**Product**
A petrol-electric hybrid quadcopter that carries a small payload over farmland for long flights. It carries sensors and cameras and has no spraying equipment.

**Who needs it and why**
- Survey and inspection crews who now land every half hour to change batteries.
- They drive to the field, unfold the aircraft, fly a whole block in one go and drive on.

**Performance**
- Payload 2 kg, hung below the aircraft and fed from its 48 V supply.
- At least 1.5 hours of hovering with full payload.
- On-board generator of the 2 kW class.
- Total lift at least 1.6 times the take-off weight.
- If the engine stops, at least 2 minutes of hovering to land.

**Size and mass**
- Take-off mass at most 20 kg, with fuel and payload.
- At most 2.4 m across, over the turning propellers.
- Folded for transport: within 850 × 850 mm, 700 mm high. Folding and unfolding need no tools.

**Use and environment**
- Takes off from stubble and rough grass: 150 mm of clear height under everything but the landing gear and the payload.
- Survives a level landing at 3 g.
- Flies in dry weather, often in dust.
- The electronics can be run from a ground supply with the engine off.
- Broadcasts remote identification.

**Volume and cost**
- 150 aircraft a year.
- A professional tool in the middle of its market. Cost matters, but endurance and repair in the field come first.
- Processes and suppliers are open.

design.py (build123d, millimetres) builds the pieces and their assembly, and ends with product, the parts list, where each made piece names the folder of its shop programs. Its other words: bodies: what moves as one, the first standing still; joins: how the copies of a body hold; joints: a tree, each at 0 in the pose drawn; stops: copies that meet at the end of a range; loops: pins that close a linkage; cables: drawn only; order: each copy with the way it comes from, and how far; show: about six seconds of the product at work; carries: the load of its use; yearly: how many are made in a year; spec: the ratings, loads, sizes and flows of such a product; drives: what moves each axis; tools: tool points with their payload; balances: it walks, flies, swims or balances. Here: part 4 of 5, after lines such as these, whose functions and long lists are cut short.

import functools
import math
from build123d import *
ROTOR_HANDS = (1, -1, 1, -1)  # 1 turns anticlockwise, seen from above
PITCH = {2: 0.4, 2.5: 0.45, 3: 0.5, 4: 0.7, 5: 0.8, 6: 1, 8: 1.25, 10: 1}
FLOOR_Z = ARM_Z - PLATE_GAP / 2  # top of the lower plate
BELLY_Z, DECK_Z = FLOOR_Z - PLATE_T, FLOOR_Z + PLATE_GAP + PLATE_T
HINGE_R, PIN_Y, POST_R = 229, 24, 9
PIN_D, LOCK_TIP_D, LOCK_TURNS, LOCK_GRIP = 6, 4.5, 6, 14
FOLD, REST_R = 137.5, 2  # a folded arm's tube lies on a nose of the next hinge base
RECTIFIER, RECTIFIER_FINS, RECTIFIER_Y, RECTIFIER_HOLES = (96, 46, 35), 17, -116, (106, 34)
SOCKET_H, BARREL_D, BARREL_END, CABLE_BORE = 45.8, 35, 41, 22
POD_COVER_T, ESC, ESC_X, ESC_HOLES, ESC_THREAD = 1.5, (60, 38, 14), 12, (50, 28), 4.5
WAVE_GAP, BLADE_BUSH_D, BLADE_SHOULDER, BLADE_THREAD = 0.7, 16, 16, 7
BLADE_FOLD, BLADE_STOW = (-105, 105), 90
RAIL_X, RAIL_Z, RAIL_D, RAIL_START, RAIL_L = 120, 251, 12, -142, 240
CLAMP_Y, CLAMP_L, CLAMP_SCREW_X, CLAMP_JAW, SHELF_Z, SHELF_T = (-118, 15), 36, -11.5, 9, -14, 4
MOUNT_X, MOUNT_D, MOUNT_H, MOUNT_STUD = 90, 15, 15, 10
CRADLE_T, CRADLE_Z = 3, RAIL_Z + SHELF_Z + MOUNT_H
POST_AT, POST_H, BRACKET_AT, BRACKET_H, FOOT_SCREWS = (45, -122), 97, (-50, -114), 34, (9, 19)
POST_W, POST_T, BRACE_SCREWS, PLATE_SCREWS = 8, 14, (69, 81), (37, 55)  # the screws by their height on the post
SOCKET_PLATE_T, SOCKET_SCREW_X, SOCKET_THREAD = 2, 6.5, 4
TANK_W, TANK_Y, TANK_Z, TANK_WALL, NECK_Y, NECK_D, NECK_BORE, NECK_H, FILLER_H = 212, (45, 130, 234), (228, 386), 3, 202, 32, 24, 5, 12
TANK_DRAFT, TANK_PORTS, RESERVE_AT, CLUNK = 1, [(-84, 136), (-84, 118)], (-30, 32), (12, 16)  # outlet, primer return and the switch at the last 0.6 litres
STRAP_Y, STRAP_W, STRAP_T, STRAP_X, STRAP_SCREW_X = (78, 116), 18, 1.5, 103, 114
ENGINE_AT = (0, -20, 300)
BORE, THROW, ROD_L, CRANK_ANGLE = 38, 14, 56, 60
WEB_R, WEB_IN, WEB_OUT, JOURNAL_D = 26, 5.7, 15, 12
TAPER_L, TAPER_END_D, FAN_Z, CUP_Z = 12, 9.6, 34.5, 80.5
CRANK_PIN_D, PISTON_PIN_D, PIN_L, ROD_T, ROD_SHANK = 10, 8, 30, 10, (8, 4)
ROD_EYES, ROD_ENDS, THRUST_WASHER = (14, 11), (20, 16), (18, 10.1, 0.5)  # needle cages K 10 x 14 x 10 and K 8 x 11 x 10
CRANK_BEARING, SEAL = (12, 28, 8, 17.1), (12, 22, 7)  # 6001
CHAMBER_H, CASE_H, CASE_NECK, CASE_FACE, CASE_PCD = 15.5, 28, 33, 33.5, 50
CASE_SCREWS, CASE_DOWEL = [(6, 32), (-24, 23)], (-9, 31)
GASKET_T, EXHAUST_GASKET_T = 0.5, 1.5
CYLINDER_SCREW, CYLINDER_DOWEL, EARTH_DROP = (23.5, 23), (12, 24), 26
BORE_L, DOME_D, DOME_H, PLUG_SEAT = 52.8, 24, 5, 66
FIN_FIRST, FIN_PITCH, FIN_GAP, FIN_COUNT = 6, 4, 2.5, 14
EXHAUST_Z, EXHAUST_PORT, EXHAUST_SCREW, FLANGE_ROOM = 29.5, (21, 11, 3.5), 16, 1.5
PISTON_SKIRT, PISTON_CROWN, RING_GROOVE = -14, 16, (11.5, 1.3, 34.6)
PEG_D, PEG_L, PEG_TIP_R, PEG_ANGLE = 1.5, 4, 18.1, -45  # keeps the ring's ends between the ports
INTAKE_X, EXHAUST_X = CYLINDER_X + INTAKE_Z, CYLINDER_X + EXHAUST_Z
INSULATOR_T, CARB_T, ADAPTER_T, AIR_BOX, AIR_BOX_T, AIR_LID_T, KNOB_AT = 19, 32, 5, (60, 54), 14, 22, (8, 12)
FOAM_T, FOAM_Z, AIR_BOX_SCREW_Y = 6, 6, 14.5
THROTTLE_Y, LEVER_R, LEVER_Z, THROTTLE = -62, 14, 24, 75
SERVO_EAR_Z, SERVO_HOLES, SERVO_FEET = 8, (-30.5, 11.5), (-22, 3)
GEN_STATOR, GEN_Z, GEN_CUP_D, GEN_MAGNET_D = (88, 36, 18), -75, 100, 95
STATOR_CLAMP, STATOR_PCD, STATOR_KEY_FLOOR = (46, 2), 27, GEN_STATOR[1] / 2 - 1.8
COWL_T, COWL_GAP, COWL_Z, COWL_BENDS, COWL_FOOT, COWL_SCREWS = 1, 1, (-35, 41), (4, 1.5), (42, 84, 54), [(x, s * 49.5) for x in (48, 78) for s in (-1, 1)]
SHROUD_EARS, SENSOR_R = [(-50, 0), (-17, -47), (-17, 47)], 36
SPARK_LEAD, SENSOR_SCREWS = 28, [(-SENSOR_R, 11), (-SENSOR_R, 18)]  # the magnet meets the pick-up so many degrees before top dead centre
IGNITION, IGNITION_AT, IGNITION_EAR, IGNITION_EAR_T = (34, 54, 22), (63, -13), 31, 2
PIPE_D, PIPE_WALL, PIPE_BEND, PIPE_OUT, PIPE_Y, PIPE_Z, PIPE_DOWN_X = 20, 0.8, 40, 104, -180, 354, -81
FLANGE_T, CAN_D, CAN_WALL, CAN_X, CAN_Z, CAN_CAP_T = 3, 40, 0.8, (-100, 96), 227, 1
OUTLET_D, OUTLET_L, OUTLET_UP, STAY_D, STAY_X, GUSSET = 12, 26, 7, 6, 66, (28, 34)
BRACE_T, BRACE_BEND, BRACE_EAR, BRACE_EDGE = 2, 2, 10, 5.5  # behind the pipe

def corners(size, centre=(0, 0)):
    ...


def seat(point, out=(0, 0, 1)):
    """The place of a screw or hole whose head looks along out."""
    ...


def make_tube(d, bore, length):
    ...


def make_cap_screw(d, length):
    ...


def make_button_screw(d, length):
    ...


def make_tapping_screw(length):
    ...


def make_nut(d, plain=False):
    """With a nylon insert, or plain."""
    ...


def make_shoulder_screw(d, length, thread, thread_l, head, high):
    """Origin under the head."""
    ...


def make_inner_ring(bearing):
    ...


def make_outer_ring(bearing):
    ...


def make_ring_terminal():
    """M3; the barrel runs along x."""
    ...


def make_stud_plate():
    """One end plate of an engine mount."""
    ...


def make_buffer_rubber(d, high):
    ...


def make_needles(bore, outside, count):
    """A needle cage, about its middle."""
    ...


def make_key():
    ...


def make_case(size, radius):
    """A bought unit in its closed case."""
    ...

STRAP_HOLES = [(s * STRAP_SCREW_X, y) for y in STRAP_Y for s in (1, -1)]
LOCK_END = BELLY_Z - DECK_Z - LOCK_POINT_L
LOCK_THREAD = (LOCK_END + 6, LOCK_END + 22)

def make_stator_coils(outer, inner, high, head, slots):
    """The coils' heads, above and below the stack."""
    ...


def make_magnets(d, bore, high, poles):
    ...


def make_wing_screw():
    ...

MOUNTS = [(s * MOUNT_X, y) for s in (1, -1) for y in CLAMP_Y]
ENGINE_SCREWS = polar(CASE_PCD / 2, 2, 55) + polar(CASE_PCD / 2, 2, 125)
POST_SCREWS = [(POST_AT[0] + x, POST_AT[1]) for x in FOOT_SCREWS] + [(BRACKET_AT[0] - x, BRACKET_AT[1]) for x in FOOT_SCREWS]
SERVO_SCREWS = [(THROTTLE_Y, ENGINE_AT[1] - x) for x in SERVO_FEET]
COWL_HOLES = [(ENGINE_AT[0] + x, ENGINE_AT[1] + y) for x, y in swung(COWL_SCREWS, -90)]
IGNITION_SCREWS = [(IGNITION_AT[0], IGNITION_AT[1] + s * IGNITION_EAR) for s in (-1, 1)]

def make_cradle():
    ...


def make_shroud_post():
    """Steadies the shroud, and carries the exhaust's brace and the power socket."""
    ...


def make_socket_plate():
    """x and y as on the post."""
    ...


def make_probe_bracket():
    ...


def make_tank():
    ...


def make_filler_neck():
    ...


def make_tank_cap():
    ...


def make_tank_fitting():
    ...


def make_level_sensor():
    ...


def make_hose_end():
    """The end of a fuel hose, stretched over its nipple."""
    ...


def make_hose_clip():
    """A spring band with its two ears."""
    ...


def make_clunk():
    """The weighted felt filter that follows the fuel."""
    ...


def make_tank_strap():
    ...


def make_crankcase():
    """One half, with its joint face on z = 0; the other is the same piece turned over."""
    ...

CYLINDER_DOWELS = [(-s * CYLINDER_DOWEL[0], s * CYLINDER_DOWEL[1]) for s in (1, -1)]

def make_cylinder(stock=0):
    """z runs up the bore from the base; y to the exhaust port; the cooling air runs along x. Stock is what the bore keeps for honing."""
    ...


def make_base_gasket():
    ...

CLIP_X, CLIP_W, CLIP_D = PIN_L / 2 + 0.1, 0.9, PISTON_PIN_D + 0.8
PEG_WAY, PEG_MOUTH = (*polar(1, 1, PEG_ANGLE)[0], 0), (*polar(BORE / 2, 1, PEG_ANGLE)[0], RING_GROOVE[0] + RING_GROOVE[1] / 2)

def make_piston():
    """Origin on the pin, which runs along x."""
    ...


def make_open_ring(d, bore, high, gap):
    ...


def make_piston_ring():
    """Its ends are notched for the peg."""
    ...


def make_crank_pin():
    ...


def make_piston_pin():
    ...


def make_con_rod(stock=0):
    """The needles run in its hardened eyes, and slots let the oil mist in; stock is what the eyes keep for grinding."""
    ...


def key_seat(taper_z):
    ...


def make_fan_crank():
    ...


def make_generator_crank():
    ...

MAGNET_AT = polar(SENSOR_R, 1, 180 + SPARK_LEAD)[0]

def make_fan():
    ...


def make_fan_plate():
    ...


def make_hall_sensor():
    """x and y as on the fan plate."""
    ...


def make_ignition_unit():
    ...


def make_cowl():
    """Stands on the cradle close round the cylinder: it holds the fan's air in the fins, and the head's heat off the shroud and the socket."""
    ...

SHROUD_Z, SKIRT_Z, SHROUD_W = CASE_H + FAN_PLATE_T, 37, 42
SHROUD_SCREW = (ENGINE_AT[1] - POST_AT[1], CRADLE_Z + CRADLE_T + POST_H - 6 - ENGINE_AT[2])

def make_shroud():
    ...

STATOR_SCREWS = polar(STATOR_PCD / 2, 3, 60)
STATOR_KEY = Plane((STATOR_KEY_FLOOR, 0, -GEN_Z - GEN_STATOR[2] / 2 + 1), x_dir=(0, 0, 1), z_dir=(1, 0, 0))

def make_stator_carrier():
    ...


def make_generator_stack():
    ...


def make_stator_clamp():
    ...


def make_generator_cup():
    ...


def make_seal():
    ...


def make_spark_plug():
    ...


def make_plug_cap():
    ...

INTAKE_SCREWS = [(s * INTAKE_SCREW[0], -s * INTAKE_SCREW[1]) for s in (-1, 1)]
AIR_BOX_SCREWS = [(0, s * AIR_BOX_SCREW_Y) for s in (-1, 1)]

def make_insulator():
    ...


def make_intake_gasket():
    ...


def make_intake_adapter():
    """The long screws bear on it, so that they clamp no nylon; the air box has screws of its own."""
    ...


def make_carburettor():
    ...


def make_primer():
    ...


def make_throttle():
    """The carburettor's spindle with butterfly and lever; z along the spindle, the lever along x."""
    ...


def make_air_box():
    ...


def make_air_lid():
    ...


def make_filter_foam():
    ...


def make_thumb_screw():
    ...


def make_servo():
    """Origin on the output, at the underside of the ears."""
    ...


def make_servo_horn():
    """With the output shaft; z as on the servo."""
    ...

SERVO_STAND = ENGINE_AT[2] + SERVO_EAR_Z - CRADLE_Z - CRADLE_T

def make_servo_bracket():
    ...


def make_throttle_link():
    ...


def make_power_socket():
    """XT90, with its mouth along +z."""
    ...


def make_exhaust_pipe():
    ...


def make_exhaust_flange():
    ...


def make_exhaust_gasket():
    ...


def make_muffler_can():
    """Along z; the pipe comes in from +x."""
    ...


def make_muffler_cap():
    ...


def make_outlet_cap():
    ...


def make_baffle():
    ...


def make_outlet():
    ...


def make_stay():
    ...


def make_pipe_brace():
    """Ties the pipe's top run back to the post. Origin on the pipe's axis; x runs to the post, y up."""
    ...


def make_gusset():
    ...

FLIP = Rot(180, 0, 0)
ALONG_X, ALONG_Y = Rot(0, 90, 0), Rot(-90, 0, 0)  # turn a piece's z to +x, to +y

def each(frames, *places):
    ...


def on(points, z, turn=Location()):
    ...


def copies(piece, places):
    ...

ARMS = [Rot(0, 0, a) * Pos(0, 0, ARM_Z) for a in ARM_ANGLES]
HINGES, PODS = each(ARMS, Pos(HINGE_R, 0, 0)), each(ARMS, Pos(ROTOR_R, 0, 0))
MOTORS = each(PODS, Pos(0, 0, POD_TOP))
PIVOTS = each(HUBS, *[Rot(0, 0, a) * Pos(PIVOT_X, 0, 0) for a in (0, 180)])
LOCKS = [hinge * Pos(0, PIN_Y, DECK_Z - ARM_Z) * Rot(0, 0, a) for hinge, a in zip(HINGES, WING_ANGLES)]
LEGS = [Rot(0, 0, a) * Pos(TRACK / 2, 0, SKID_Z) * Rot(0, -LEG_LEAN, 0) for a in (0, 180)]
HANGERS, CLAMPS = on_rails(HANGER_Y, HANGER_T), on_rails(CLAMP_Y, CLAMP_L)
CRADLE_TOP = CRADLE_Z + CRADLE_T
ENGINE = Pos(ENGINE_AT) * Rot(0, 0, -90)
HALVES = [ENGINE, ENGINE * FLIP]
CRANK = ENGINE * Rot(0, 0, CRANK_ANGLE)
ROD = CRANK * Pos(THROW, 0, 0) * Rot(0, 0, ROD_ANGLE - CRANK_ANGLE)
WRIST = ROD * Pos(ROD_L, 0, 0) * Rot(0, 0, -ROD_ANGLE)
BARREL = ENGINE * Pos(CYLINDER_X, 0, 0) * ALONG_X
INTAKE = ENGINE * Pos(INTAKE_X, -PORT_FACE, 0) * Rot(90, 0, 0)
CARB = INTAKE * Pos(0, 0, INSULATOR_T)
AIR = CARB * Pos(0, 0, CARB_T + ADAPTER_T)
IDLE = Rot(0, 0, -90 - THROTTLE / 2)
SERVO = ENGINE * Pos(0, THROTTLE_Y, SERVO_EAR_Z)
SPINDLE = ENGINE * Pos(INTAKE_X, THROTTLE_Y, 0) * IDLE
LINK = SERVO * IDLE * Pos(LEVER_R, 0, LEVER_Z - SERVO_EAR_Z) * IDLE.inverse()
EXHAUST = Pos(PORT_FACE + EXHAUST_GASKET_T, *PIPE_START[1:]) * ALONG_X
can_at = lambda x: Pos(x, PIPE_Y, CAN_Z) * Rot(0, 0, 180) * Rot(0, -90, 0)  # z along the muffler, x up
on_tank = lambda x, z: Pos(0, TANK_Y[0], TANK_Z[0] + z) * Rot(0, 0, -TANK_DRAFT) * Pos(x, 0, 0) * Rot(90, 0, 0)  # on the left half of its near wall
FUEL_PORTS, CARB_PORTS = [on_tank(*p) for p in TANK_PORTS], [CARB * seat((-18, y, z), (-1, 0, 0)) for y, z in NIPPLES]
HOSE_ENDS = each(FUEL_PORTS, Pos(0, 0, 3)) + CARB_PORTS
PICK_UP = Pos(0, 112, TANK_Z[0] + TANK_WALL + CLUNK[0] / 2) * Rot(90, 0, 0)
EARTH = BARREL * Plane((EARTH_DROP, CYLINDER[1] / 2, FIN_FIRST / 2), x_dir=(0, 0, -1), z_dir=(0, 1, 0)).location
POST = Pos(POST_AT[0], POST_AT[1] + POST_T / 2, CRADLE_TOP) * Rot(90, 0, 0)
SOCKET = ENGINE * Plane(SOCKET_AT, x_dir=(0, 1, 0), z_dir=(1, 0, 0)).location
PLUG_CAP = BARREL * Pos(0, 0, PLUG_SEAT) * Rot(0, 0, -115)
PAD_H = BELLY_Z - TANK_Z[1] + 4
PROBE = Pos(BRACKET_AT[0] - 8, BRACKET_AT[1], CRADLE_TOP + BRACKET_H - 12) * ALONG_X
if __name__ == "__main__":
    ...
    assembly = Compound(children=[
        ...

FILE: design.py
        *copies(make_wing_screw(), each(CLAMPS, Pos(CLAMP_SCREW_X, CLAMP_JAW, CLAMP_L / 2) * ALONG_Y)),  # Wing screw
        *copies(make_stud_plate(), each(on(MOUNTS, CRADLE_Z), Pos(0, 0, -MOUNT_H), FLIP)),  # Engine mount plate
        *copies(make_buffer_rubber(MOUNT_D, MOUNT_H), on(MOUNTS, CRADLE_Z - MOUNT_H)),  # Engine mount rubber
        *copies(make_nut(4), on(MOUNTS, RAIL_Z + SHELF_Z - SHELF_T, FLIP)),  # Shelf nut
        Pos(0, 0, CRADLE_Z) * make_cradle(),  # Cradle-1
        *copies(make_nut(4), on(MOUNTS, CRADLE_TOP)),  # Cradle nut
        *copies(make_crankcase(), HALVES),  # Crankcase
        *copies(make_tube(3, 0, 10), each([ENGINE], *[Pos(CASE_DOWEL[0], s * CASE_DOWEL[1], -5) for s in (1, -1)])),  # Case dowel
        *copies(make_cap_screw(4, 30), each(HALVES, *on(CASE_SCREWS, CASE_H - 8))),  # Case screw
        *copies(make_outer_ring(CRANK_BEARING), each(HALVES, Pos(0, 0, CHAMBER_H))),  # Crank bearing outer
        *copies(make_inner_ring(CRANK_BEARING), each(HALVES, Pos(0, 0, CHAMBER_H))),  # Crank bearing inner
        *copies(make_seal(), each(HALVES, Pos(0, 0, CASE_NECK - 0.5) * FLIP)),  # Crank seal
        CRANK * make_fan_crank(),  # Fan crank-1
        CRANK * FLIP * make_generator_crank(),  # Generator crank-1
        ROD * Pos(0, 0, -PIN_L / 2) * make_crank_pin(),  # Crank pin-1
        ROD * make_con_rod(),  # Con rod-1
        *copies(make_tube(*THRUST_WASHER), each([ROD, ROD * FLIP], Pos(0, 0, WEB_IN - THRUST_WASHER[2]))),  # Thrust washer
        ROD * make_needles(CRANK_PIN_D, ROD_EYES[0], 11),  # Big end needles-1
        WRIST * make_needles(PISTON_PIN_D, ROD_EYES[1], 11),  # Small end needles-1
        WRIST * ALONG_X * make_piston(),  # Piston-1
        WRIST * Pos(0, 0, -PIN_L / 2) * make_piston_pin(),  # Piston pin-1
        *copies(make_open_ring(CLIP_D, CLIP_D - 1.6, 0.8, 3), each([WRIST, WRIST * FLIP], Pos(0, 0, CLIP_X + 0.05))),  # Pin clip
        WRIST * ALONG_X * Pos(0, 0, RING_GROOVE[0] + 0.05) * Rot(0, 0, PEG_ANGLE) * make_piston_ring(),  # Piston ring-1
        WRIST * ALONG_X * seat(PEG_MOUTH, PEG_WAY) * Pos(0, 0, PEG_TIP_R - PEG_L - BORE / 2) * make_tube(PEG_D, 0, PEG_L),  # Ring peg-1
        BARREL * Pos(0, 0, -GASKET_T) * make_base_gasket(),  # Base gasket-1
        *copies(make_tube(3, 0, 10), each([BARREL], *on(CYLINDER_DOWELS, -6))),  # Cylinder dowel
        BARREL * make_cylinder(),  # Cylinder-1
        *copies(make_cap_screw(4, 16), each([BARREL], *on(corners([2 * v for v in CYLINDER_SCREW]), FIN_FIRST))),  # Cylinder screw
        BARREL * Pos(0, 0, PLUG_SEAT) * make_spark_plug(),  # Spark plug-1
        PLUG_CAP * make_plug_cap(),  # Plug cap-1
        *copies(make_key(), [CRANK * key_seat(FAN_Z).location, CRANK * FLIP * key_seat(CUP_Z).location]),  # Crank key
        CRANK * Pos(0, 0, FAN_Z) * make_fan(),  # Fan-1
        CRANK * Pos(*MAGNET_AT, FAN_Z) * make_tube(4, 0, 2),  # Timing magnet-1
        *copies(make_nut(8), [CRANK * Pos(0, 0, FAN_Z + TAPER_L), CRANK * FLIP * Pos(0, 0, CUP_Z + TAPER_L)]),  # Crank nut
        ENGINE * Pos(0, 0, CASE_H) * make_fan_plate(),  # Fan plate-1
        *copies(make_button_screw(4, 8), each([ENGINE], *on(ENGINE_SCREWS, SHROUD_Z))),  # Fan plate screw
        ENGINE * Pos(0, 0, SHROUD_Z) * make_hall_sensor(),  # Hall sensor-1
        *copies(make_button_screw(3, 8), each([ENGINE], *on(SENSOR_SCREWS, SHROUD_Z + 1.5))),  # Sensor screw
        *copies(make_nut(3), each([ENGINE], *on(SENSOR_SCREWS, CASE_H, FLIP))),  # Sensor nut
        ENGINE * make_cowl(),  # Cowl-1
        *copies(make_button_screw(3, 10), on(COWL_HOLES, CRADLE_TOP + COWL_T)),  # Cowl screw
        *copies(make_nut(3), on(COWL_HOLES, CRADLE_Z, FLIP)),  # Cowl nut
        ENGINE * make_shroud(),  # Shroud-1
        *copies(make_tapping_screw(9.5), each([ENGINE], *on(SHROUD_EARS, CASE_H, FLIP))),  # Shroud screw
        seat((POST_AT[0] + POST_W, POST_AT[1], ENGINE_AT[2] + SHROUD_SCREW[1]), (1, 0, 0)) * make_tapping_screw(16),  # Shroud post screw-1
        SOCKET * make_power_socket(),  # Power socket-1
        POST * Pos(0, 0, POST_T) * make_socket_plate(),  # Socket plate-1
        *copies(make_button_screw(3, 5), each([SOCKET], *on([(-SOCKET_SCREW_X, 0), (SOCKET_SCREW_X, 0)], -SOCKET_PLATE_T, FLIP))),  # Power socket screw
        *copies(make_button_screw(3, 8), each([POST], *on([(POST_W / 2, y) for y in PLATE_SCREWS], POST_T + SOCKET_PLATE_T))),  # Socket plate screw
        ENGINE * FLIP * make_stator_carrier(),  # Stator carrier-1
        *copies(make_cap_screw(4, 25), each([ENGINE], *on(ENGINE_SCREWS, CRADLE_Z - ENGINE_AT[2], FLIP))),  # Engine screw
        ENGINE * FLIP * STATOR_KEY.location * make_key(),  # Stator key-1
        ENGINE * FLIP * Pos(0, 0, -GEN_Z) * make_stator_clamp(),  # Stator clamp-1
        *copies(make_button_screw(3, 8), each([ENGINE * FLIP], *on(STATOR_SCREWS, STATOR_CLAMP[1] - GEN_Z))),  # Stator screw
        ENGINE * Pos(0, 0, GEN_Z) * make_generator_stack(),  # Generator stack-1
        ENGINE * Pos(0, 0, GEN_Z) * make_stator_coils(42, 25, GEN_STATOR[2], 4, 18),  # Generator coils-1
        CRANK * FLIP * Pos(0, 0, CUP_Z) * make_generator_cup(),  # Generator cup-1
        CRANK * Pos(0, 0, GEN_Z - 1) * make_magnets(GEN_MAGNET_D - 0.06, GEN_STATOR[0] + 1.2, GEN_STATOR[2] + 2, 24),  # Generator magnets-1
        INTAKE * Pos(0, 0, GASKET_T) * make_insulator(),  # Insulator-1
        *copies(make_intake_gasket(), [INTAKE, CARB * Pos(0, 0, -GASKET_T)]),  # Intake gasket
        CARB * make_carburettor(),  # Carburettor-1
        CARB * seat((19.5, 0, CARB_T / 2), (1, 0, 0)) * make_primer(),  # Primer bulb-1
        SPINDLE * make_throttle(),  # Throttle-1
        CARB * Pos(0, 0, CARB_T) * make_intake_adapter(),  # Intake adapter-1
        AIR * make_air_box(),  # Air box-1
        *copies(make_cap_screw(4, 65), each([AIR], *on(INTAKE_SCREWS, 0))),  # Intake screw
        *copies(make_button_screw(4, 6), each([AIR], *on(AIR_BOX_SCREWS, 2))),  # Air box screw
        AIR * Pos(*KNOB_AT, AIR_BOX_T + AIR_LID_T - 8) * make_tube(5, 4, 6),  # Air box insert-1
        AIR * Pos(0, 0, FOAM_Z) * make_filter_foam(),  # Filter foam-1
        AIR * Pos(0, 0, AIR_BOX_T) * make_air_lid(),  # Air box lid-1
        AIR * Pos(*KNOB_AT, AIR_BOX_T + AIR_LID_T) * make_thumb_screw(),  # Thumb screw-1
        SERVO * Pos(0, 0, -SERVO_STAND) * make_servo_bracket(),  # Servo bracket-1
        SERVO * make_servo(),  # Servo-1
        SERVO * IDLE * make_servo_horn(),  # Servo horn-1
        *copies(make_tapping_screw(9.5), on(SERVO_SCREWS, CRADLE_Z, FLIP) + each([SERVO], *[Pos(x, 0, 2.5) for x in SERVO_HOLES])),  # Servo screw
        LINK * Pos(0, 0, 0.15) * make_throttle_link(),  # Throttle link-1
        *copies(make_shoulder_screw(4, 4, 3, 4.5, 7, 2.5), each([LINK], Pos(0, 0, 4), Pos(INTAKE_X, 0, 4))),  # Link screw
        Pos(*IGNITION_AT, CRADLE_TOP) * make_ignition_unit(),  # Ignition unit-1
        *copies(make_button_screw(3, 10), on(IGNITION_SCREWS, CRADLE_TOP + IGNITION_EAR_T)),  # Ignition screw
        *copies(make_nut(3), on(IGNITION_SCREWS, CRADLE_Z, FLIP)),  # Ignition nut

        EARTH * make_ring_terminal(),  # Earth terminal-1
        EARTH * Pos(0, 0, 0.8) * make_button_screw(3, 6),  # Earth screw-1
        POST * make_shroud_post(),  # Shroud post-1
        Pos(*BRACKET_AT, CRADLE_TOP) * Rot(0, 0, 180) * Pos(0, 5, 0) * Rot(90, 0, 0) * make_probe_bracket(),  # Probe bracket-1
        *copies(make_button_screw(3, 8), on(POST_SCREWS, CRADLE_Z, FLIP)),  # Post screw
        PROBE * make_tube(5, 0, 24),  # Head probe-1
        EXHAUST * make_exhaust_flange(),  # Exhaust flange-1
        EXHAUST * Pos(0, 0, -EXHAUST_GASKET_T) * make_exhaust_gasket(),  # Exhaust gasket-1
        *copies(make_cap_screw(5, 16), each([EXHAUST], *[Pos(s * EXHAUST_SCREW, 0, FLANGE_T) for s in (1, -1)])),  # Exhaust screw
        Pos() * make_exhaust_pipe(),  # Exhaust pipe-1
        can_at(CAN_X[0] + CAN_CAP_T) * make_muffler_can(),  # Muffler can-1
        can_at(CAN_X[0]) * make_muffler_cap(),  # Muffler cap-1
        can_at(CAN_X[1] - CAN_CAP_T) * make_outlet_cap(),  # Outlet cap-1
        *copies(make_baffle(), [can_at(x) for x in (-50, 60)]),  # Baffle
        can_at(CAN_X[1] - 4) * Pos(OUTLET_UP, 0, 0) * make_outlet(),  # Outlet-1
        Pos(STAY_X, PIPE_Y, CAN_Z + CAN_D / 2) * make_stay(),  # Stay-1
        Pos(PIPE_DOWN_X + PIPE_D / 2, PIPE_Y + CAN_CAP_T / 2, CAN_Z + CAN_D / 2) * Rot(90, 0, 0) * make_gusset(),  # Gusset-1
        Plane.YZ.offset(POST_AT[0] + POST_W / 2 + BRACE_EAR).location * Pos(PIPE_Y, PIPE_Z) * make_pipe_brace(),  # Pipe brace-1
        *copies(make_cap_screw(4, 12), each([POST], *on([(POST_W / 2, y) for y in BRACE_SCREWS], POST_T + BRACE_T))),  # Brace screw
        Pos(0, 0, TANK_Z[0]) * make_tank(),  # Tank-1
        Pos(0, NECK_Y, TANK_Z[1] + NECK_H) * make_filler_neck(),  # Filler neck-1
        Pos(0, NECK_Y, TANK_Z[1] + NECK_H + FILLER_H) * make_tank_cap(),  # Tank cap-1
        *copies(make_tank_fitting(), FUEL_PORTS),  # Tank fitting
        *copies(make_hose_end(), HOSE_ENDS),  # Hose end
        *copies(make_hose_clip(), each(HOSE_ENDS, Pos(0, 0, 2))),  # Hose clip
        PICK_UP * make_clunk(),  # Fuel clunk-1
        on_tank(*RESERVE_AT) * make_level_sensor(),  # Level sensor-1
        *copies(make_case((14, 90, PAD_H), 2), on([(s * 57, 104) for s in (1, -1)], BELLY_Z, FLIP)),  # Tank pad
        *copies(make_tank_strap(), on([(0, y) for y in STRAP_Y], TANK_Z[0])),  # Tank strap
        *copies(make_button_screw(4, 12), on(STRAP_HOLES, BELLY_Z - STRAP_T, FLIP)),  # Strap screw
        *copies(make_nut(4), on(STRAP_HOLES, FLOOR_Z)),  # Strap nut
    ])


# ======== The product
def made(folder, material, finish, **more):
    return {"folder": folder, "material": material, "finish": finish, **more}


def unit(name, material, finish, grams, **more):
    return {"bought": name, "material": material, "finish": finish, "grams": grams, **more}


def thread(male, d, start, end, pitch=None):
    return {"male": male, "d": d, "pitch": pitch or PITCH[d], "from": list(start), "to": list(end)}


AL, AL_HARD, AL_SHEET, AL_SOFT, LAMINATE, STAINLESS = "aluminium 6061-T6", "aluminium 7075-T6", "aluminium 5052-H32", "aluminium 1050-H14", "phenolic laminate", "stainless steel 304"
ROD_STEEL = "case-hardening steel 16MnCr5"
PIN_STEEL, MILD, CRANK_STEEL, BEARING_STEEL, BLADE_NYLON = "stainless steel 303", "mild steel S235", "alloy steel 42CrMo4", "bearing steel 100Cr6", "PA6-GF30"
RED, BLACK, CARBON, WHITE, SATIN = "#c8242c anodised aluminium", "#1b1b1d anodised aluminium", "#38383b plastic", "#f4f4f0 plastic", "#d9d7cf paint"
MOTOR_KIT = "frameless outrunner motor 7511, 36 slots, 42 poles, 120 KV, 48 V, 1.8 N m"
GENERATOR_KIT = "frameless outrunner starter-generator motor 8818, 18 slots, 24 poles, 48 V, 2.4 kW at 13000 rpm"
CARB_UNIT, SERVO_UNIT = "diaphragm carburettor 16 mm with pulse pump, primer and automatic choke", "mini servo 35 x 15, metal gears and horn, 5 V, 0.5 N m"
METER_UNIT, PUCK_UNIT, BEACON_UNIT = "panel voltmeter 60 V with latching two-pole main switch", "GNSS receiver with compass, 58 mm puck, 5 V", "remote ID beacon module 5 V with plug"
ENGINE_MOUNT = "rubber buffer mount 15 x 15 M4, two studs 10 mm"
RECTIFIER_UNIT = "synchronous three-phase rectifier and engine starter 80 V 60 A with heat sink and two 40 mm fans"
CRANK_BEARING_UNIT = "deep-groove ball bearing 6001 C4, open, heat-stabilised to 200 C"
# Every screw in metal that has no nylon-insert nut goes in with thread locker, which is no piece here
SCREWS = {
    "ISO7380 M3x5": ["Board screw", "Controller screw", "Power socket screw"], "ISO7380 M3x6": ["Earth screw"], "ISO7380 M3x10": ["Belly screw", "Deck screw", "Cowl screw", "Ignition screw"],
    "ISO7380 M3x8": ["Rectifier screw", "Pod screw", "Post screw", "Sensor screw", "Socket plate screw", "Stator screw"], "ISO7380 M4x6": ["Air box screw"],
    "ISO7380 M3x25": ["Skid bolt"], "ISO7380 M3x30": ["Hub plate screw", "Tee bolt"], "ISO4762 M3x40": ["Socket bolt", "Mount bolt"],
    "ISO7380 M4x8": ["Mast screw", "Fan plate screw"], "ISO7380 M4x10": ["Hanger screw", "Leg block screw"], "ISO7380 M4x12": ["Strap screw"], "ISO4762 M4x14": ["Leg socket screw"],
    "ISO4762 M3x8": ["Hub foot screw"], "ISO4762 M3x12": ["Canopy screw", "Socket clamp screw"], "ISO4762 M3x16": ["Hanger clamp screw"], "ISO4762 M3x25": ["Mount clamp screw"],
    "ISO4762 M4x10": ["Motor screw"], "ISO4762 M4x12": ["Brace screw"], "ISO4762 M5x16": ["Exhaust screw"], "ISO4762 M4x16": ["Cylinder screw"], "ISO4762 M4x25": ["Engine screw"], "ISO4762 M4x30": ["Leg bolt", "Case screw"], "ISO4762 M4x65": ["Intake screw"],
    "ISO10642 M3x10": ["Hinge base screw"], "TAPPING 2.9x9.5": ["Shroud screw", "Servo screw"], "TAPPING 2.9x16": ["Shroud post screw"], "ISO7089 M5": ["Hinge washer"], "ISO2338 3x10": ["Case dowel", "Cylinder dowel"],
    "ISO10511 M3": ["Socket nut", "Mount nut", "Tee nut", "Sensor nut", "Cowl nut", "Ignition nut"], "ISO10511 M4": ["Leg nut", "Strap nut", "Shelf nut", "Cradle nut"], "ISO7040 M5": ["Hinge nut"], "ISO7040 M8": ["Crank nut"], "ISO4032 M3": ["Board nut"],
    "BEARING 6902": ["Motor bearing outer", "Motor bearing inner"], "ISO4026 M3x4": ["Mast set screw"], "ISO2338 1.5x4": ["Ring peg"], "DIN137 M6": ["Wave washer"], "ORING 4.5x1": ["Lock ring"],
    "ISO2338 2x6": ["Mast dowel"],
}
BRIGHT_SCREWS = ("Mount bolt", "Hub foot screw", "Socket bolt", "Skid bolt", "Socket nut", "Tee nut", "Leg bolt", "Exhaust screw", "Brace screw")

PIECES = {
    "Lower plate": made("lower_plate", LAMINATE, CARBON), "Upper plate": made("upper_plate", LAMINATE, CARBON), "Tray": made("tray", LAMINATE, CARBON),
    "Standoff": made("standoff", AL, BLACK), "Hinge base": made("hinge_base", AL, RED),
    "Panel cover": made("panel_cover", "PA12", WHITE), "Side cover": made("side_cover", "ASA", WHITE), "Canopy": made("canopy", "ASA", WHITE),
    "Mast foot": made("mast_foot", AL, BLACK), "Puck seat": made("puck_seat", AL, BLACK),
    "Power board": made("power_board", "FR4", "green"), "Governor board": made("governor_board", "FR4", "green"),
    "Arm socket": made("arm_socket", AL, RED, threads=[thread(False, 6, (0, PIN_Y, -SOCKET_H / 2), (0, PIN_Y, LOCK_GRIP - SOCKET_H / 2))]),
    "Hinge pin": made("hinge_pin", PIN_STEEL, "stainless steel"),
    "Lock pin": made("lock_pin", CRANK_STEEL, "#1b1b1d zinc steel", threads=[thread(True, 6, (0, 0, LOCK_THREAD[0]), (0, 0, LOCK_THREAD[1]))]),
    "Lock bush": made("lock_bush", PIN_STEEL, "stainless steel"),
    "Lock wing": made("lock_wing", AL, RED), "Motor mount": made("motor_mount", AL, BLACK), "Pod cover": made("pod_cover", AL_SHEET, BLACK),
    "Motor base": made("motor_base", AL, BLACK), "Motor bell": made("motor_bell", AL, BLACK), "Flux ring": made("flux_ring", MILD, "#1b1b1d paint"),
    "Motor shaft": made("motor_shaft", PIN_STEEL, "stainless steel"), "Inner spacer": made("inner_spacer", AL, "aluminium"), "Outer spacer": made("outer_spacer", AL, "aluminium"),
    "Propeller hub": made("prop_hub", AL_HARD, BLACK), "Hub plate": made("hub_plate", AL_HARD, BLACK), "Blade washer": made("blade_washer", STAINLESS, "stainless steel"),
    "Blade CCW": made("blade_ccw", BLADE_NYLON, "#4a4b50 plastic"), "Blade CW": made("blade_cw", BLADE_NYLON, "#4a4b50 plastic"), "Blade bush": made("blade_bush", AL_HARD, BLACK),
    "Leg socket": made("leg_socket", AL, BLACK), "Leg block": made("leg_block", AL, BLACK), "Tee": made("tee", "PA12", "black plastic"), "Skid cap": made("skid_cap", "rubber EPDM", "black rubber"),
    "Hanger": made("hanger", AL, "white paint"), "Rail clamp": made("rail_clamp", AL, BLACK), "Rail plug": made("rail_plug", AL, "aluminium"),
    "Cradle": made("cradle", AL, BLACK), "Shroud post": made("shroud_post", AL, RED), "Probe bracket": made("probe_bracket", AL, RED),
    "Crankcase": made("crankcase", AL, BLACK), "Cylinder": made("cylinder", AL, "#2a2a2c anodised aluminium"), "Base gasket": made("base_gasket", AL_SOFT, "aluminium"),
    "Piston": made("piston", AL, "aluminium"), "Con rod": made("con_rod", ROD_STEEL, "steel"),
    "Fan crank": made("fan_crank", CRANK_STEEL, "steel"), "Generator crank": made("generator_crank", CRANK_STEEL, "steel"),
    "Crank pin": made("crank_pin", BEARING_STEEL, "steel"), "Piston pin": made("piston_pin", BEARING_STEEL, "steel"),
    "Fan": made("fan", AL, "aluminium"), "Fan plate": made("fan_plate", AL_SHEET, BLACK), "Shroud": made("shroud", "PA12", "black plastic"),
    "Cowl": made("cowl", AL_SHEET, BLACK), "Socket plate": made("socket_plate", AL_SHEET, BLACK), "Stator clamp": made("stator_clamp", AL_SHEET, "aluminium"),
    "Stator carrier": made("stator_carrier", AL, RED), "Generator cup": made("generator_cup", MILD, "zinc steel"),
    "Insulator": made("insulator", LAMINATE, "#5a4028 plastic"), "Intake adapter": made("intake_adapter", AL, "#5b6fae anodised aluminium"),
    "Air box": made("air_box", "PA12", "#2b2c30 plastic"), "Air box lid": made("air_lid", "PA12", "#2b2c30 plastic"), "Filter foam": made("filter_foam", "foam", "dark grey"),
    "Servo bracket": made("servo_bracket", "PA12", "black plastic"), "Throttle link": made("throttle_link", "PA12", "black plastic"),
    **{name: made(name.lower().replace(" ", "_"), STAINLESS, SATIN) for name in ("Exhaust flange", "Exhaust pipe", "Muffler can", "Muffler cap", "Outlet cap", "Baffle", "Outlet", "Stay", "Gusset", "Pipe brace")},
    "Tank": made("tank", "HDPE", "#eceee8 plastic"),
    "Tank strap": made("tank_strap", AL_SHEET, "aluminium"),
    **{name: {"bought": size, **({"finish": "stainless steel"} if name in BRIGHT_SCREWS else {})} for size, names in SCREWS.items() for name in names},
    "Arm tube": unit("roll-wrapped carbon fibre tube 28 x 25 x 415", "carbon fibre", CARBON, 80),
    "Leg": unit("roll-wrapped carbon fibre tube 20 x 17 x 368", "carbon fibre", CARBON, 50),
    "Skid": unit("roll-wrapped carbon fibre tube 16 x 13 x 612", "carbon fibre", CARBON, 65),
    "Rail": unit("roll-wrapped carbon fibre tube 12 x 10 x 240", "carbon fibre", CARBON, 13),
    "Mast": unit("carbon fibre rod 5 x 118 with a flat", "carbon fibre", CARBON, 3.6),
    "Hinge bush": unit("flanged plain bush 6 x 8 x 6, flange 12, plastic", "filled pa6 with solid lubricant", "dark grey plastic", 0.28),
    "Motor circlip": unit("shaft circlip DIN 471 15 x 1, groove 14.3 x 1.1", "spring steel", "blackened spring steel", 0.7),
    "Blade bolt": unit("low-head shoulder screw 6 x 16, M5, A4-80", "stainless steel", "stainless steel", 5, threads=[thread(True, 5, (0, 0, -BLADE_SHOULDER), (0, 0, -BLADE_SHOULDER - BLADE_THREAD))]),
    "Hinge disc spring": unit("disc spring DIN 2093 A, 12.5 x 6.2 x 0.7, 660 N", "spring steel", "blackened steel", 0.5, flexible=True),
    "Hinge plate washer": unit("large plain washer ISO 7093, 6.4 x 18 x 1.6", "zinc steel", "zinc steel", 2.8),
    "Bolt sleeve": unit("nylon spacer sleeve 5 x 3.2, cut to 24.4", "pa6", "white plastic", 0.3),
    **{name: unit("nylon cable bush for a 22 mm hole, bore 19", "pa6", "black plastic", 1) for name in ("Cable bush", "Hinge base bush")},
    "Link screw": unit("low-head shoulder screw 4 x 4, M3, A2", "stainless steel", "stainless steel", 1.2, threads=[thread(True, 3, (0, 0, -4), (0, 0, -8.5))]),
    "Wing screw": unit("wing screw M4 x 18 with aluminium head", "aluminium and steel", RED, 5, threads=[thread(True, 4, (0, 0, 0), (0, 0, -18))]),
    "Thumb screw": unit("knurled thumb screw M4 x 10, plastic head", "pa6 and steel", "black plastic", 2.4, threads=[thread(True, 4, (0, 0, 0), (0, 0, -10))]),
    "Air box insert": unit("knurled brass heat-set insert M4 x 6", "brass", "brass", 0.4, threads=[thread(False, 4, (0, 0, 0), (0, 0, 6))]),
    "Board spacer": unit("male-female hexagon standoff M3 x 6 + 6, 5.5 across flats, brass", "brass", "brass", 1.41, threads=[thread(True, 3, (0, 0, -0.75), (0, 0, -6)), thread(False, 3, (0, 0, 6), (0, 0, 1.5))]),
    "Grommet": unit("rubber grommet for a 20 mm hole, 20 x 15, 3 mm panel", "rubber", "black rubber", 2.17, flexible=True),
    "Stator stack": unit(MOTOR_KIT, "laminated silicon steel", "#2c3a30 paint", 160), "Stator coils": unit(MOTOR_KIT, "copper, varnished", "copper", 55),
    "Rotor magnets": unit(MOTOR_KIT, "neodymium magnets", "nickel", 48),
    "Generator stack": unit(GENERATOR_KIT, "laminated silicon steel", "steel", 450), "Generator coils": unit(GENERATOR_KIT, "copper, varnished", "copper", 110),
    "Generator magnets": unit(GENERATOR_KIT, "neodymium magnets", "nickel", 115),
    "Speed controller": unit("sensorless brushless speed controller 80 V 80 A, potted", "aluminium case", BLACK, 75, threads=[thread(False, 3, (x, y, 0), (x, y, ESC_THREAD)) for x, y in corners(ESC_HOLES)]),
    "Rectifier fan": unit(RECTIFIER_UNIT, "pbt, glass-filled", "black plastic", 16.7),
    "Rectifier": unit(RECTIFIER_UNIT, "aluminium case", BLACK, 260, threads=[thread(False, 3, (x, y, 0), (x, y, 6)) for x, y in corners(RECTIFIER_HOLES)]),
    "Buffer pack": unit("lithium polymer pack 6S 22.2 V 3300 mAh 60C with protection board and thermistor", "lithium polymer cells", "#202228 plastic", 450),
    "Pack strap": unit("hook-and-loop battery strap 20 x 300", "webbing", "black fabric", 6, flexible=True),
    "Autopilot": unit("autopilot with gyroscopes, accelerometers and barometer, 5 V 2.5 W", "aluminium case", "#d8641e paint", 48),
    "Receiver": unit("radio control receiver 2.4 GHz, 5 V", "abs", "black plastic", 14), "Telemetry radio": unit("telemetry radio 2.4 GHz, 5 V 1 W", "abs", "black plastic", 22),
    "Aerial": unit("sleeved whip aerial 2.4 GHz, 3 x 36", "pvc", "grey plastic", 0.6),
    "Voltmeter": unit(METER_UNIT, "abs", "black plastic", 20), "Voltmeter window": unit(METER_UNIT, "acrylic", "#c0282e plastic", 0.4), "Voltmeter button": unit(METER_UNIT, "abs", WHITE, 0.5),
    "Puck base": unit(PUCK_UNIT, "abs", "#3a3a3c plastic", 24), "Puck dome": unit(PUCK_UNIT, "abs", WHITE, 10),
    "Beacon board": unit(BEACON_UNIT, "glass-epoxy board", "#9dbba4 plastic", 3), "Beacon plug": unit(BEACON_UNIT, "pa6", "#4a4440 plastic", 0.6),
    "Tray mount rubber": unit("hollow silicone damper ball for 6 mm holes, 10 high, 0.5 N/mm", "silicone, 30 shore a", "#4a78c8 rubber", 0.6, flexible=True),
    "Engine mount plate": unit(ENGINE_MOUNT, "zinc steel", "zinc steel", 2.9, threads=[thread(True, 4, (0, 0, 0), (0, 0, -MOUNT_STUD))]),
    "Engine mount rubber": unit(ENGINE_MOUNT, "rubber, 55 shore a", "black", 2.4, flexible=True),
    "Crank bearing outer": unit(CRANK_BEARING_UNIT, "bearing steel 100Cr6", "bright steel", 13), "Crank bearing inner": unit(CRANK_BEARING_UNIT, "bearing steel 100Cr6", "bright steel", 7),
    # The flange gaskets are drawn as thick as their screws leave them, a sixth under the thickness sold
    "Intake gasket": unit("carburettor flange gasket 0.6, aramid fibre, petrol-proof, to 250 C", "aramid fibre", "grey", 0.6),
    "Exhaust gasket": unit("exhaust flange gasket 1.8, mica, to 900 C", "mica", "grey", 1.5),
    "Crank seal": unit("rotary shaft seal 12 x 22 x 7, type A, FKM", "rubber", "#5a3a2a rubber", 4.1),
    "Thrust washer": unit("hardened thrust washer 10 x 18 x 0.5, silver-plated", "spring steel", "bright steel", 0.7),
    "Big end needles": unit("crank pin needle cage K 10 x 14 x 10", "bearing steel 100Cr6 needles in a steel cage", "bright steel", 3.6),
    "Small end needles": unit("piston pin needle cage K 8 x 11 x 10", "bearing steel 100Cr6 needles in a steel cage", "bright steel", 2),
    **{name: unit("parallel key DIN6885 A 3 x 3 x 10, steel C45", "steel C45", "bright steel", 0.66) for name in ("Crank key", "Stator key")},
    "Pin clip": unit("wire snap ring for an 8 mm piston pin bore", "spring steel", "spring steel", 0.1, flexible=True),
    "Piston ring": unit("piston ring 38 x 1.2, notched for a peg", "spring steel", "blackened steel", 1.6, flexible=True),
    "Spark plug": unit("spark plug CM6, M10 x 1", "steel and ceramic", "nickel", 14, threads=[thread(True, 10, (0, 0, 0), (0, 0, -8.2))]),
    "Plug cap": unit("spark plug cap with resistor", "silicone", "#d42a2a rubber", 11),
    "Ignition unit": unit("capacitor discharge ignition 5 V 3 W, potted", "aluminium case", BLACK, 95),
    "Timing magnet": unit("samarium-cobalt disc magnet 4 x 2, to 300 C", "samarium cobalt", "nickel", 0.2),
    "Hall sensor": unit("Hall pick-up for the ignition, 5 V", "pa6", "black plastic", 1.5),
    "Head probe": unit("thermistor temperature probe 5 x 24, 2k2, for the air off the head", "stainless steel", "stainless steel", 3),
    "Power socket": unit("XT90 panel socket, 60 V 90 A", "pa6", "#e8c81e plastic", 12, threads=[thread(False, 3, (s * SOCKET_SCREW_X, 0, 0), (s * SOCKET_SCREW_X, 0, SOCKET_THREAD)) for s in (-1, 1)]),
    "Earth terminal": unit("bare ring terminal 1.5 mm2, M3", "copper, tinned", "tin", 0.5),
    "Carburettor": unit(CARB_UNIT, "aluminium", "aluminium", 92), "Primer bulb": unit(CARB_UNIT, "rubber", "#c8783c plastic", 1),
    "Throttle": unit(CARB_UNIT, "brass", "#c8242c paint", 7, threads=[thread(False, 3, (LEVER_R, 0, LEVER_Z), (LEVER_R, 0, LEVER_Z - 4.8))]),
    "Servo": unit(SERVO_UNIT, "pa6, glass-filled", "black plastic", 27),
    "Servo horn": unit(SERVO_UNIT, "aluminium", RED, 3, threads=[thread(False, 3, (LEVER_R, 0, LEVER_Z - SERVO_EAR_Z), (LEVER_R, 0, LEVER_Z - SERVO_EAR_Z - 4.8))]),
    "Filler neck": unit("spin-weld filler neck 32 x 3 for polyethylene tanks", "hdpe", "#eceee8 plastic", 5, threads=[thread(True, NECK_D, (0, 0, 0), (0, 0, FILLER_H), 3)]),
    "Tank cap": unit("vented fuel cap 32 x 3 with its seal", "hdpe", "black plastic", 7, threads=[thread(False, NECK_D, (0, 0, 1 - FILLER_H), (0, 0, 0), 3)]),
    "Tank fitting": unit("push-in fuel tank grommet with nipples for 3 mm hose", "rubber NBR", "black rubber", 3),
    "Hose end": unit("fuel hose 3 x 5", "rubber NBR", "#d8c84a rubber", 0.15),
    "Hose clip": unit("spring band hose clip 5 mm", "spring steel", "zinc steel", 0.4, flexible=True),
    "Fuel clunk": unit("fuel pick-up for 3 mm hose: a felt filter round a weight", "felt", "white", 8),
    "Level sensor": unit("optical fuel level switch 5 V in a push-in tank grommet", "rubber NBR", "black rubber", 4),
    "Beacon tape": unit("double-sided foam tape 16 x 28 x 1", "foam", "white", 0.1),
    "Tank pad": unit("self-adhesive foam pad 14 x 90 x 14", "foam", "black", 1),
}


def named(piece, *numbers):
    return [f"{piece}-{n}" for n in numbers or (1,)]


def every(piece, count):
    return named(piece, *range(1, count + 1))


def nth(piece, k, count=1):
    """The copies of a piece that belong to arm or leg k."""
    return named(piece, *range(k * count + 1, (k + 1) * count + 1))


def ones(*pieces, k=0):
    return [f"{piece}-{k + 1}" for piece in pieces]


def spot(frame, x=0, y=0, z=0):
    return [round(v, 3) for v in (frame * Pos(x, y, z)).position]


def way(frame, x, y, z):
    return [round(v, 6) for v in (frame * Pos(x, y, z)).position - frame.position]


def put(names, direction=None, travel=60, **more):
    return {"put": names, **({"from": list(direction), "travel": travel} if direction else {}), **more}


def group(name, *steps):
    return {"group": name, "steps": list(steps)}


TOP, BELOW, LEFT, RIGHT, NEAR, FAR = (0, 0, 1), (0, 0, -1), (-1, 0, 0), (1, 0, 0), (0, -1, 0), (0, 1, 0)
CORNERS = ("far right", "far left", "near left", "near right")
blade_name = lambda i: f"{'Blade CCW' if ROTOR_HANDS[i // 2] > 0 else 'Blade CW'}-{i // 4 * 2 + i % 2 + 1}"
bodies, joints, joins, stops, drives = {"frame": ["Lower plate-1"]}, [], [], [], []
for k, corner in enumerate(CORNERS):
    arm, lock, rotor, ahead = f"{corner} arm", f"{corner} lock", f"{corner} rotor", (CORNERS[k - 1], CORNERS[k - 2])
    one = lambda piece: f"{piece}-{k + 1}"
    bodies[arm] = (ones("Arm socket", "Arm tube", "Socket bolt", "Socket nut", "Socket clamp screw", "Motor mount", "Mount bolt", "Mount nut", "Pod cover", "Speed controller", "Motor base", "Stator stack", "Stator coils", "Outer spacer", k=k)
                   + nth("Hinge bush", k, 2) + nth("Cable bush", k, 2) + nth("Bolt sleeve", k, 2) + nth("Controller screw", k, 4)
                   + nth("Mount clamp screw", k, 2) + nth("Pod screw", k, 4) + nth("Motor screw", k, 4) + nth("Motor bearing outer", k, 2))
    bodies[lock] = ones("Lock pin", "Lock ring", "Lock wing", k=k)
    bodies[rotor] = (ones("Motor bell", "Motor shaft", "Inner spacer", "Motor circlip", "Flux ring", "Rotor magnets", "Propeller hub", "Hub plate", k=k)
                     + nth("Motor bearing inner", k, 2) + nth("Hub foot screw", k, 2) + nth("Hub plate screw", k, 2) + nth("Blade washer", k, 4) + nth("Wave washer", k, 2) + nth("Blade bolt", k, 2))
    joints += [
        {"name": f"{corner} fold", "type": "hinge", "on": "frame", "moves": arm, "at": spot(HINGES[k], 0, -PIN_Y), "axis": BELOW, "range": [0, FOLD], "holds_by": [one("Lock pin"), one("Lock bush")],
         "after": {lock: 360 * LOCK_TURNS, **{f"{other} lock": 360 * LOCK_TURNS for other in ahead}, f"{ahead[0]} fold": 128, f"{ahead[1]} fold": 90}},
        {"name": lock, "type": "screw", "on": arm, "moves": lock, "at": spot(LOCKS[k]), "axis": TOP, "pitch": PITCH[6], "range": [0, 360 * math.ceil(1 - LOCK_END) / PITCH[6]], "comes_out": True, "holds_by": [one("Lock pin"), "Upper plate-1"]},
        {"name": rotor, "type": "hinge", "on": arm, "moves": rotor, "at": spot(MOTORS[k]), "axis": TOP}]
    stops += [{"joint": f"{corner} fold", "at": 0, "between": ones("Arm socket", "Hinge base", k=k)}, {"joint": f"{corner} fold", "at": FOLD, "between": [one("Arm tube"), f"Hinge base-{(k - 1) % 4 + 1}"]}]
    drives.append({"joint": rotor, "by": ones("Stator stack", "Rotor magnets", k=k), "rated": 1.8, "peak": 3.8, "speed": 4200 * 6})
    for j in range(2):
        i, blade = 2 * k + j, f"{corner} blade {j + 1}"
        bodies[blade] = [blade_name(i), f"Blade bush-{i + 1}"]
        joins.append([*bodies[blade], "overmould"])
        joints.append({"name": blade, "type": "hinge", "on": rotor, "moves": blade, "at": spot(PIVOTS[i]), "axis": (0, 0, ROTOR_HANDS[k]), "range": list(BLADE_FOLD), "holds_by": [f"Blade washer-{2 * i + 2}", f"Blade bush-{i + 1}"]})
    joins += [[bush, one("Arm socket"), "press"] for bush in nth("Hinge bush", k, 2)]
    joins += [[bush, one(piece), "press"] for bush, piece in zip(nth("Cable bush", k, 2), ("Arm socket", "Motor mount"))]
    # Bearings, seals, bushes and dowels are drawn at their nominal size; their press comes from their own and their seats' tolerances
    joins += [[ring, one("Motor base"), "press"] for ring in nth("Motor bearing outer", k, 2)] + [[ring, one("Motor shaft"), "press"] for ring in nth("Motor bearing inner", k, 2)]
    joins += [[one(a), one(b), how] for a, b, how in (
        ("Lock pin", "Lock wing", "press"), ("Arm tube", "Arm socket", "clamp"), ("Arm tube", "Motor mount", "clamp"), ("Hinge base bush", "Hinge base", "press"), ("Stator stack", "Motor base", "glue"),
        ("Motor shaft", "Motor bell", "press"), ("Motor bell", "Flux ring", "glue"), ("Rotor magnets", "Flux ring", "glue"), ("Motor circlip", "Motor shaft", "snap"))]

bodies.update({
    "crank": ones("Fan crank", "Generator crank", "Crank pin", "Big end needles", "Fan", "Timing magnet", "Generator cup", "Generator magnets") + every("Crank bearing inner", 2) + every("Crank nut", 2) + every("Crank key", 2) + every("Thrust washer", 2),
    "rod": ones("Con rod"),
    "piston": ones("Piston", "Piston pin", "Small end needles", "Piston ring", "Ring peg") + every("Pin clip", 2),
    "horn": ones("Servo horn", "Link screw"), "link": ones("Throttle link"), "throttle": ["Throttle-1", "Link screw-2"]})
joints += [
    {"name": "crank", "type": "hinge", "on": "frame", "moves": "crank", "at": ENGINE_AT, "axis": TOP},
    {"name": "big end", "type": "hinge", "on": "crank", "moves": "rod", "at": spot(ROD), "axis": TOP},
    {"name": "piston", "type": "slide", "on": "frame", "moves": "piston", "at": spot(WRIST), "axis": NEAR},
    {"name": "throttle servo", "type": "hinge", "on": "frame", "moves": "horn", "at": spot(SERVO), "axis": TOP, "range": [0, THROTTLE]},
    {"name": "link", "type": "hinge", "on": "horn", "moves": "link", "at": spot(LINK, z=2), "axis": TOP},
    {"name": "throttle", "type": "hinge", "on": "frame", "moves": "throttle", "at": spot(SPINDLE), "axis": TOP}]
drives += [{"joint": "crank", "by": ones("Generator stack", "Generator magnets"), "rated": 2, "peak": 4, "speed": 13000 * 6},
           {"joint": "throttle servo", "by": ones("Servo", "Servo horn"), "rated": 0.17, "peak": 0.5, "speed": 400}]
# Glue is epoxy on tubes and magnets, foam tape under the autopilot and the radios; the exhaust is TIG-welded, the filler neck spin-welded
joins += [[f"{a}-1", f"{b}-1", how] for a, b, how in (
    ("Voltmeter", "Panel cover", "glue"), ("Voltmeter window", "Voltmeter", "glue"), ("Voltmeter button", "Voltmeter", "press"), ("Beacon tape", "Canopy", "glue"), ("Beacon board", "Beacon tape", "glue"), ("Mast", "Puck seat", "glue"), ("Puck base", "Puck seat", "glue"), ("Autopilot", "Tray", "glue"),
    ("Receiver", "Upper plate", "glue"), ("Telemetry radio", "Upper plate", "glue"), ("Crank pin", "Fan crank", "press"), ("Crank pin", "Generator crank", "press"), ("Mast dowel", "Mast foot", "press"),
    ("Piston ring", "Piston", "snap"), ("Ring peg", "Piston", "press"), ("Plug cap", "Spark plug", "press"), ("Timing magnet", "Fan", "glue"),
    ("Generator magnets", "Generator cup", "glue"), ("Air box insert", "Air box", "press"), ("Level sensor", "Tank", "press"), ("Fuel clunk", "Tank", "rests"), ("Pipe brace", "Exhaust pipe", "weld"),
    ("Head probe", "Probe bracket", "glue"), ("Filler neck", "Tank", "weld"), ("Exhaust pipe", "Exhaust flange", "weld"), ("Exhaust pipe", "Muffler can", "weld"), ("Muffler cap", "Muffler can", "weld"),
    ("Outlet cap", "Muffler can", "weld"), ("Outlet", "Outlet cap", "weld"), ("Stay", "Muffler can", "weld"), ("Stay", "Exhaust pipe", "weld"), ("Gusset", "Muffler can", "weld"), ("Gusset", "Exhaust pipe", "weld"))]
for n in (1, 2):
    joins += [[f"Aerial-{n}", "Panel cover-1", "glue"], [f"Baffle-{n}", "Muffler can-1", "weld"], [f"Pin clip-{n}", "Piston-1", "snap"], [f"Tank pad-{n}", "Lower plate-1", "glue"],
              [f"Crank bearing outer-{n}", f"Crankcase-{n}", "press"], [f"Crank seal-{n}", f"Crankcase-{n}", "press"], [f"Case dowel-{n}", "Crankcase-2", "press"],
              [f"Cylinder dowel-{n}", f"Crankcase-{n}", "press"], [f"Tank fitting-{n}", "Tank-1", "press"],
              [f"Crank bearing inner-{n}", ("Fan crank-1", "Generator crank-1")[n - 1], "press"], [f"Pack strap-{n}", "Lower plate-1", "tie"], *([f"Pack strap-{n}", pack, "tie"] for pack in every("Buffer pack", 2))]
for n in range(4):
    rail = f"Rail-{n // 2 + 1}"
    joins += [[f"Skid cap-{n + 1}", f"Skid-{n // 2 + 1}", "press"], [f"Rail plug-{n + 1}", rail, "glue"], [f"Hanger-{n + 1}", rail, "clamp"], [f"Rail clamp-{n + 1}", rail, "clamp"]]
joins += [[grommet, "Lower plate-1", "snap"] for grommet in every("Grommet", 3)] + [["Grommet-4", "Cradle-1", "snap"]]
joins += [[bush, "Lower plate-1", "press"] for bush in every("Lock bush", 4)]
for hose, clip, nipple in zip(every("Hose end", 4), every("Hose clip", 4), every("Tank fitting", 2) + 2 * ones("Carburettor")):
    joins += [[hose, nipple, "snap"], [clip, hose, "clamp"]]  # over the barb, with the clip behind it
joins += [[ball, plate, "snap"] for ball in every("Tray mount rubber", 4) for plate in ones("Upper plate", "Tray")]


def arm_steps(k):
    one = lambda *pieces: ones(*pieces, k=k)
    bearing = lambda n: [f"Motor bearing outer-{2 * k + n}", f"Motor bearing inner-{2 * k + n}"]
    out, back, side, other = way(ARMS[k], 1, 0, 0), way(ARMS[k], -1, 0, 0), way(ARMS[k], 0, 1, 0), way(ARMS[k], 0, -1, 0)
    return [
        group(f"bell {k + 1}", put(one("Motor bell")), put(one("Motor shaft"), TOP), put(one("Flux ring"), BELOW), put(one("Rotor magnets"), BELOW)),
        group(f"socket {k + 1}", put(one("Arm socket")), put([f"Cable bush-{2 * k + 1}"], out)),
        group(f"cover {k + 1}", put(one("Pod cover")), put(one("Speed controller"), TOP), put(nth("Controller screw", k, 4), BELOW)),
        group(f"tube {k + 1}", put(one("Arm tube")), put([f"Bolt sleeve-{2 * k + 1}"], back, 30), put([f"Bolt sleeve-{2 * k + 2}"], out, 30)),
        group(f"arm {k + 1}", put(one("Motor base")), put(bearing(1), BELOW), put(one("Outer spacer", "Inner spacer"), BELOW), put(bearing(2), BELOW), put(one("Stator stack", "Stator coils"), TOP),
              put([f"@bell {k + 1}"], TOP), put(one("Motor circlip"), BELOW), put(one("Motor mount"), BELOW), put(nth("Motor screw", k, 4), BELOW), put([f"@cover {k + 1}"], BELOW),
              put(nth("Pod screw", k, 4), BELOW), put([f"Cable bush-{2 * k + 2}"], back), put([f"@tube {k + 1}"], back), put(one("Mount bolt") + nth("Mount clamp screw", k, 2), TOP), put(one("Mount nut"), BELOW),
              put([f"@socket {k + 1}"], back), put(one("Socket bolt", "Socket clamp screw"), side), put(one("Socket nut"), other),
              put([f"Hinge bush-{2 * k + 1}"], TOP), put([f"Hinge bush-{2 * k + 2}"], BELOW)),
        put([f"@arm {k + 1}"], out),
        group(f"lock {k + 1}", put(one("Lock pin")), put(one("Lock ring"), BELOW), put(one("Lock wing"), TOP))]


def leg_steps(k):
    one, leg = lambda *pieces: ones(*pieces, k=k), LEGS[k]
    return [group(f"leg {k + 1}", put(one("Tee")), put(one("Skid"), FAR, 360), put(one("Leg"), way(leg, 0, 0, 1)), put(nth("Skid bolt", k, 2) + one("Tee bolt"), way(leg, 1, 0, 0)),
                  put(nth("Tee nut", k, 3), way(leg, -1, 0, 0)), put([f"Skid cap-{2 * k + 1}"], way(leg, 0, 1, 0)), put([f"Skid cap-{2 * k + 2}"], way(leg, 0, -1, 0)),
                  put(one("Leg socket"), way(leg, 0, 0, 1)), put(one("Leg bolt"), way(leg, 0, 1, 0)), put(one("Leg nut"), way(leg, 0, -1, 0))),
            put([f"@leg {k + 1}"], BELOW)]


def rail_steps(k):
    mounts = nth("Engine mount plate", k, 4) + nth("Engine mount rubber", k, 2)
    return group(f"rail {k + 1}", put(ones("Rail", k=k)), put([f"Hanger-{2 * k + 1}"], NEAR, 120), put([f"Rail clamp-{2 * k + 1}"], NEAR), put([f"Rail clamp-{2 * k + 2}"], FAR, 90), put([f"Hanger-{2 * k + 2}"], FAR),
                 put(nth("Hanger clamp screw", k, 2), (LEFT, RIGHT)[k], 30), put([f"Rail plug-{2 * k + 1}"], NEAR), put([f"Rail plug-{2 * k + 2}"], FAR),
                 put(mounts, TOP), put(nth("Shelf nut", k, 2), BELOW), put(nth("Wing screw", k, 2), TOP))


half_steps = lambda n, inside, outside: group(f"case {n}", put(named("Crankcase", n)), put([f"Crank bearing outer-{n}", f"Crank bearing inner-{n}"], inside), put(named("Crank seal", n), outside))
order = [
    put(ones("Lower plate")), put(every("Lock bush", 4), TOP), put(every("Hinge base", 4) + every("Standoff", 8), TOP), put(every("Belly screw", 24), BELOW), put(every("Grommet", 3), TOP),
    *(put(ones("Hinge base bush", k=k), way(ARMS[k], 1, 0, 0), 30) for k in range(4)),
    put(every("Board spacer", 8), TOP), put(ones("Rectifier") + every("Rectifier fan", 2), TOP), put(every("Board nut", 8) + every("Rectifier screw", 4), BELOW), put(ones("Power board", "Governor board"), TOP), put(every("Board screw", 8), TOP),
    put(every("Buffer pack", 2), TOP), put(every("Pack strap", 2), in_place="threaded"),
    group("fan plate", put(ones("Fan plate")), put(ones("Hall sensor"), TOP), put(every("Sensor screw", 2), TOP), put(every("Sensor nut", 2), BELOW)),
    group("power socket", put(ones("Socket plate")), put(ones("Power socket"), NEAR), put(every("Power socket screw", 2), FAR)),
    half_steps(1, BELOW, TOP), half_steps(2, TOP, BELOW),
    group("fan", put(ones("Fan")), put(ones("Timing magnet"), BELOW)),
    group("piston", put(ones("Piston")), put(ones("Ring peg"), way(WRIST * ALONG_X, *PEG_WAY)), put(ones("Piston ring"), NEAR), put(named("Pin clip", 2), BELOW)),
    group("engine", put(ones("Generator crank")), put(ones("Crank pin"), TOP), put(named("Thrust washer", 2), TOP), put(ones("Big end needles"), TOP), put(ones("Con rod"), TOP), put(named("Thrust washer", 1), TOP),
          put(ones("Fan crank"), TOP), put(["@case 2"], BELOW, 100), put(every("Case dowel", 2), TOP), put(["@case 1"], TOP),
          put(named("Case screw", 1, 2), TOP), put(named("Case screw", 3, 4), BELOW), put(every("Cylinder dowel", 2), NEAR), put(ones("Base gasket"), NEAR),
          put(ones("Small end needles"), TOP), put(["@piston"], NEAR), put(ones("Piston pin"), TOP), put(named("Pin clip", 1), TOP),
          put(ones("Cylinder"), NEAR, 70), put(every("Cylinder screw", 4), NEAR, 90), put(["@fan plate"], TOP), put(every("Fan plate screw", 4), TOP),
          put(named("Crank key", 1), way(CRANK, 1, 0, 0), 4), put(["@fan"], TOP), put(named("Crank nut", 1), TOP), put(ones("Shroud"), TOP), put(every("Shroud screw", 3), BELOW),
          put(ones("Stator carrier"), BELOW, 80)),
    group("exhaust", put(ones("Muffler can")), put(named("Baffle", 1), LEFT), put(named("Baffle", 2), RIGHT), put(ones("Exhaust pipe"), TOP), put(ones("Exhaust flange"), LEFT, 10), put(ones("Muffler cap"), LEFT),
          put(ones("Outlet cap"), RIGHT), put(ones("Outlet"), RIGHT), put(ones("Stay", "Gusset"), NEAR), put(ones("Pipe brace"), FAR, 20)),
    group("cup", put(ones("Generator cup")), put(ones("Generator magnets"), TOP)),
    rail_steps(0), rail_steps(1),
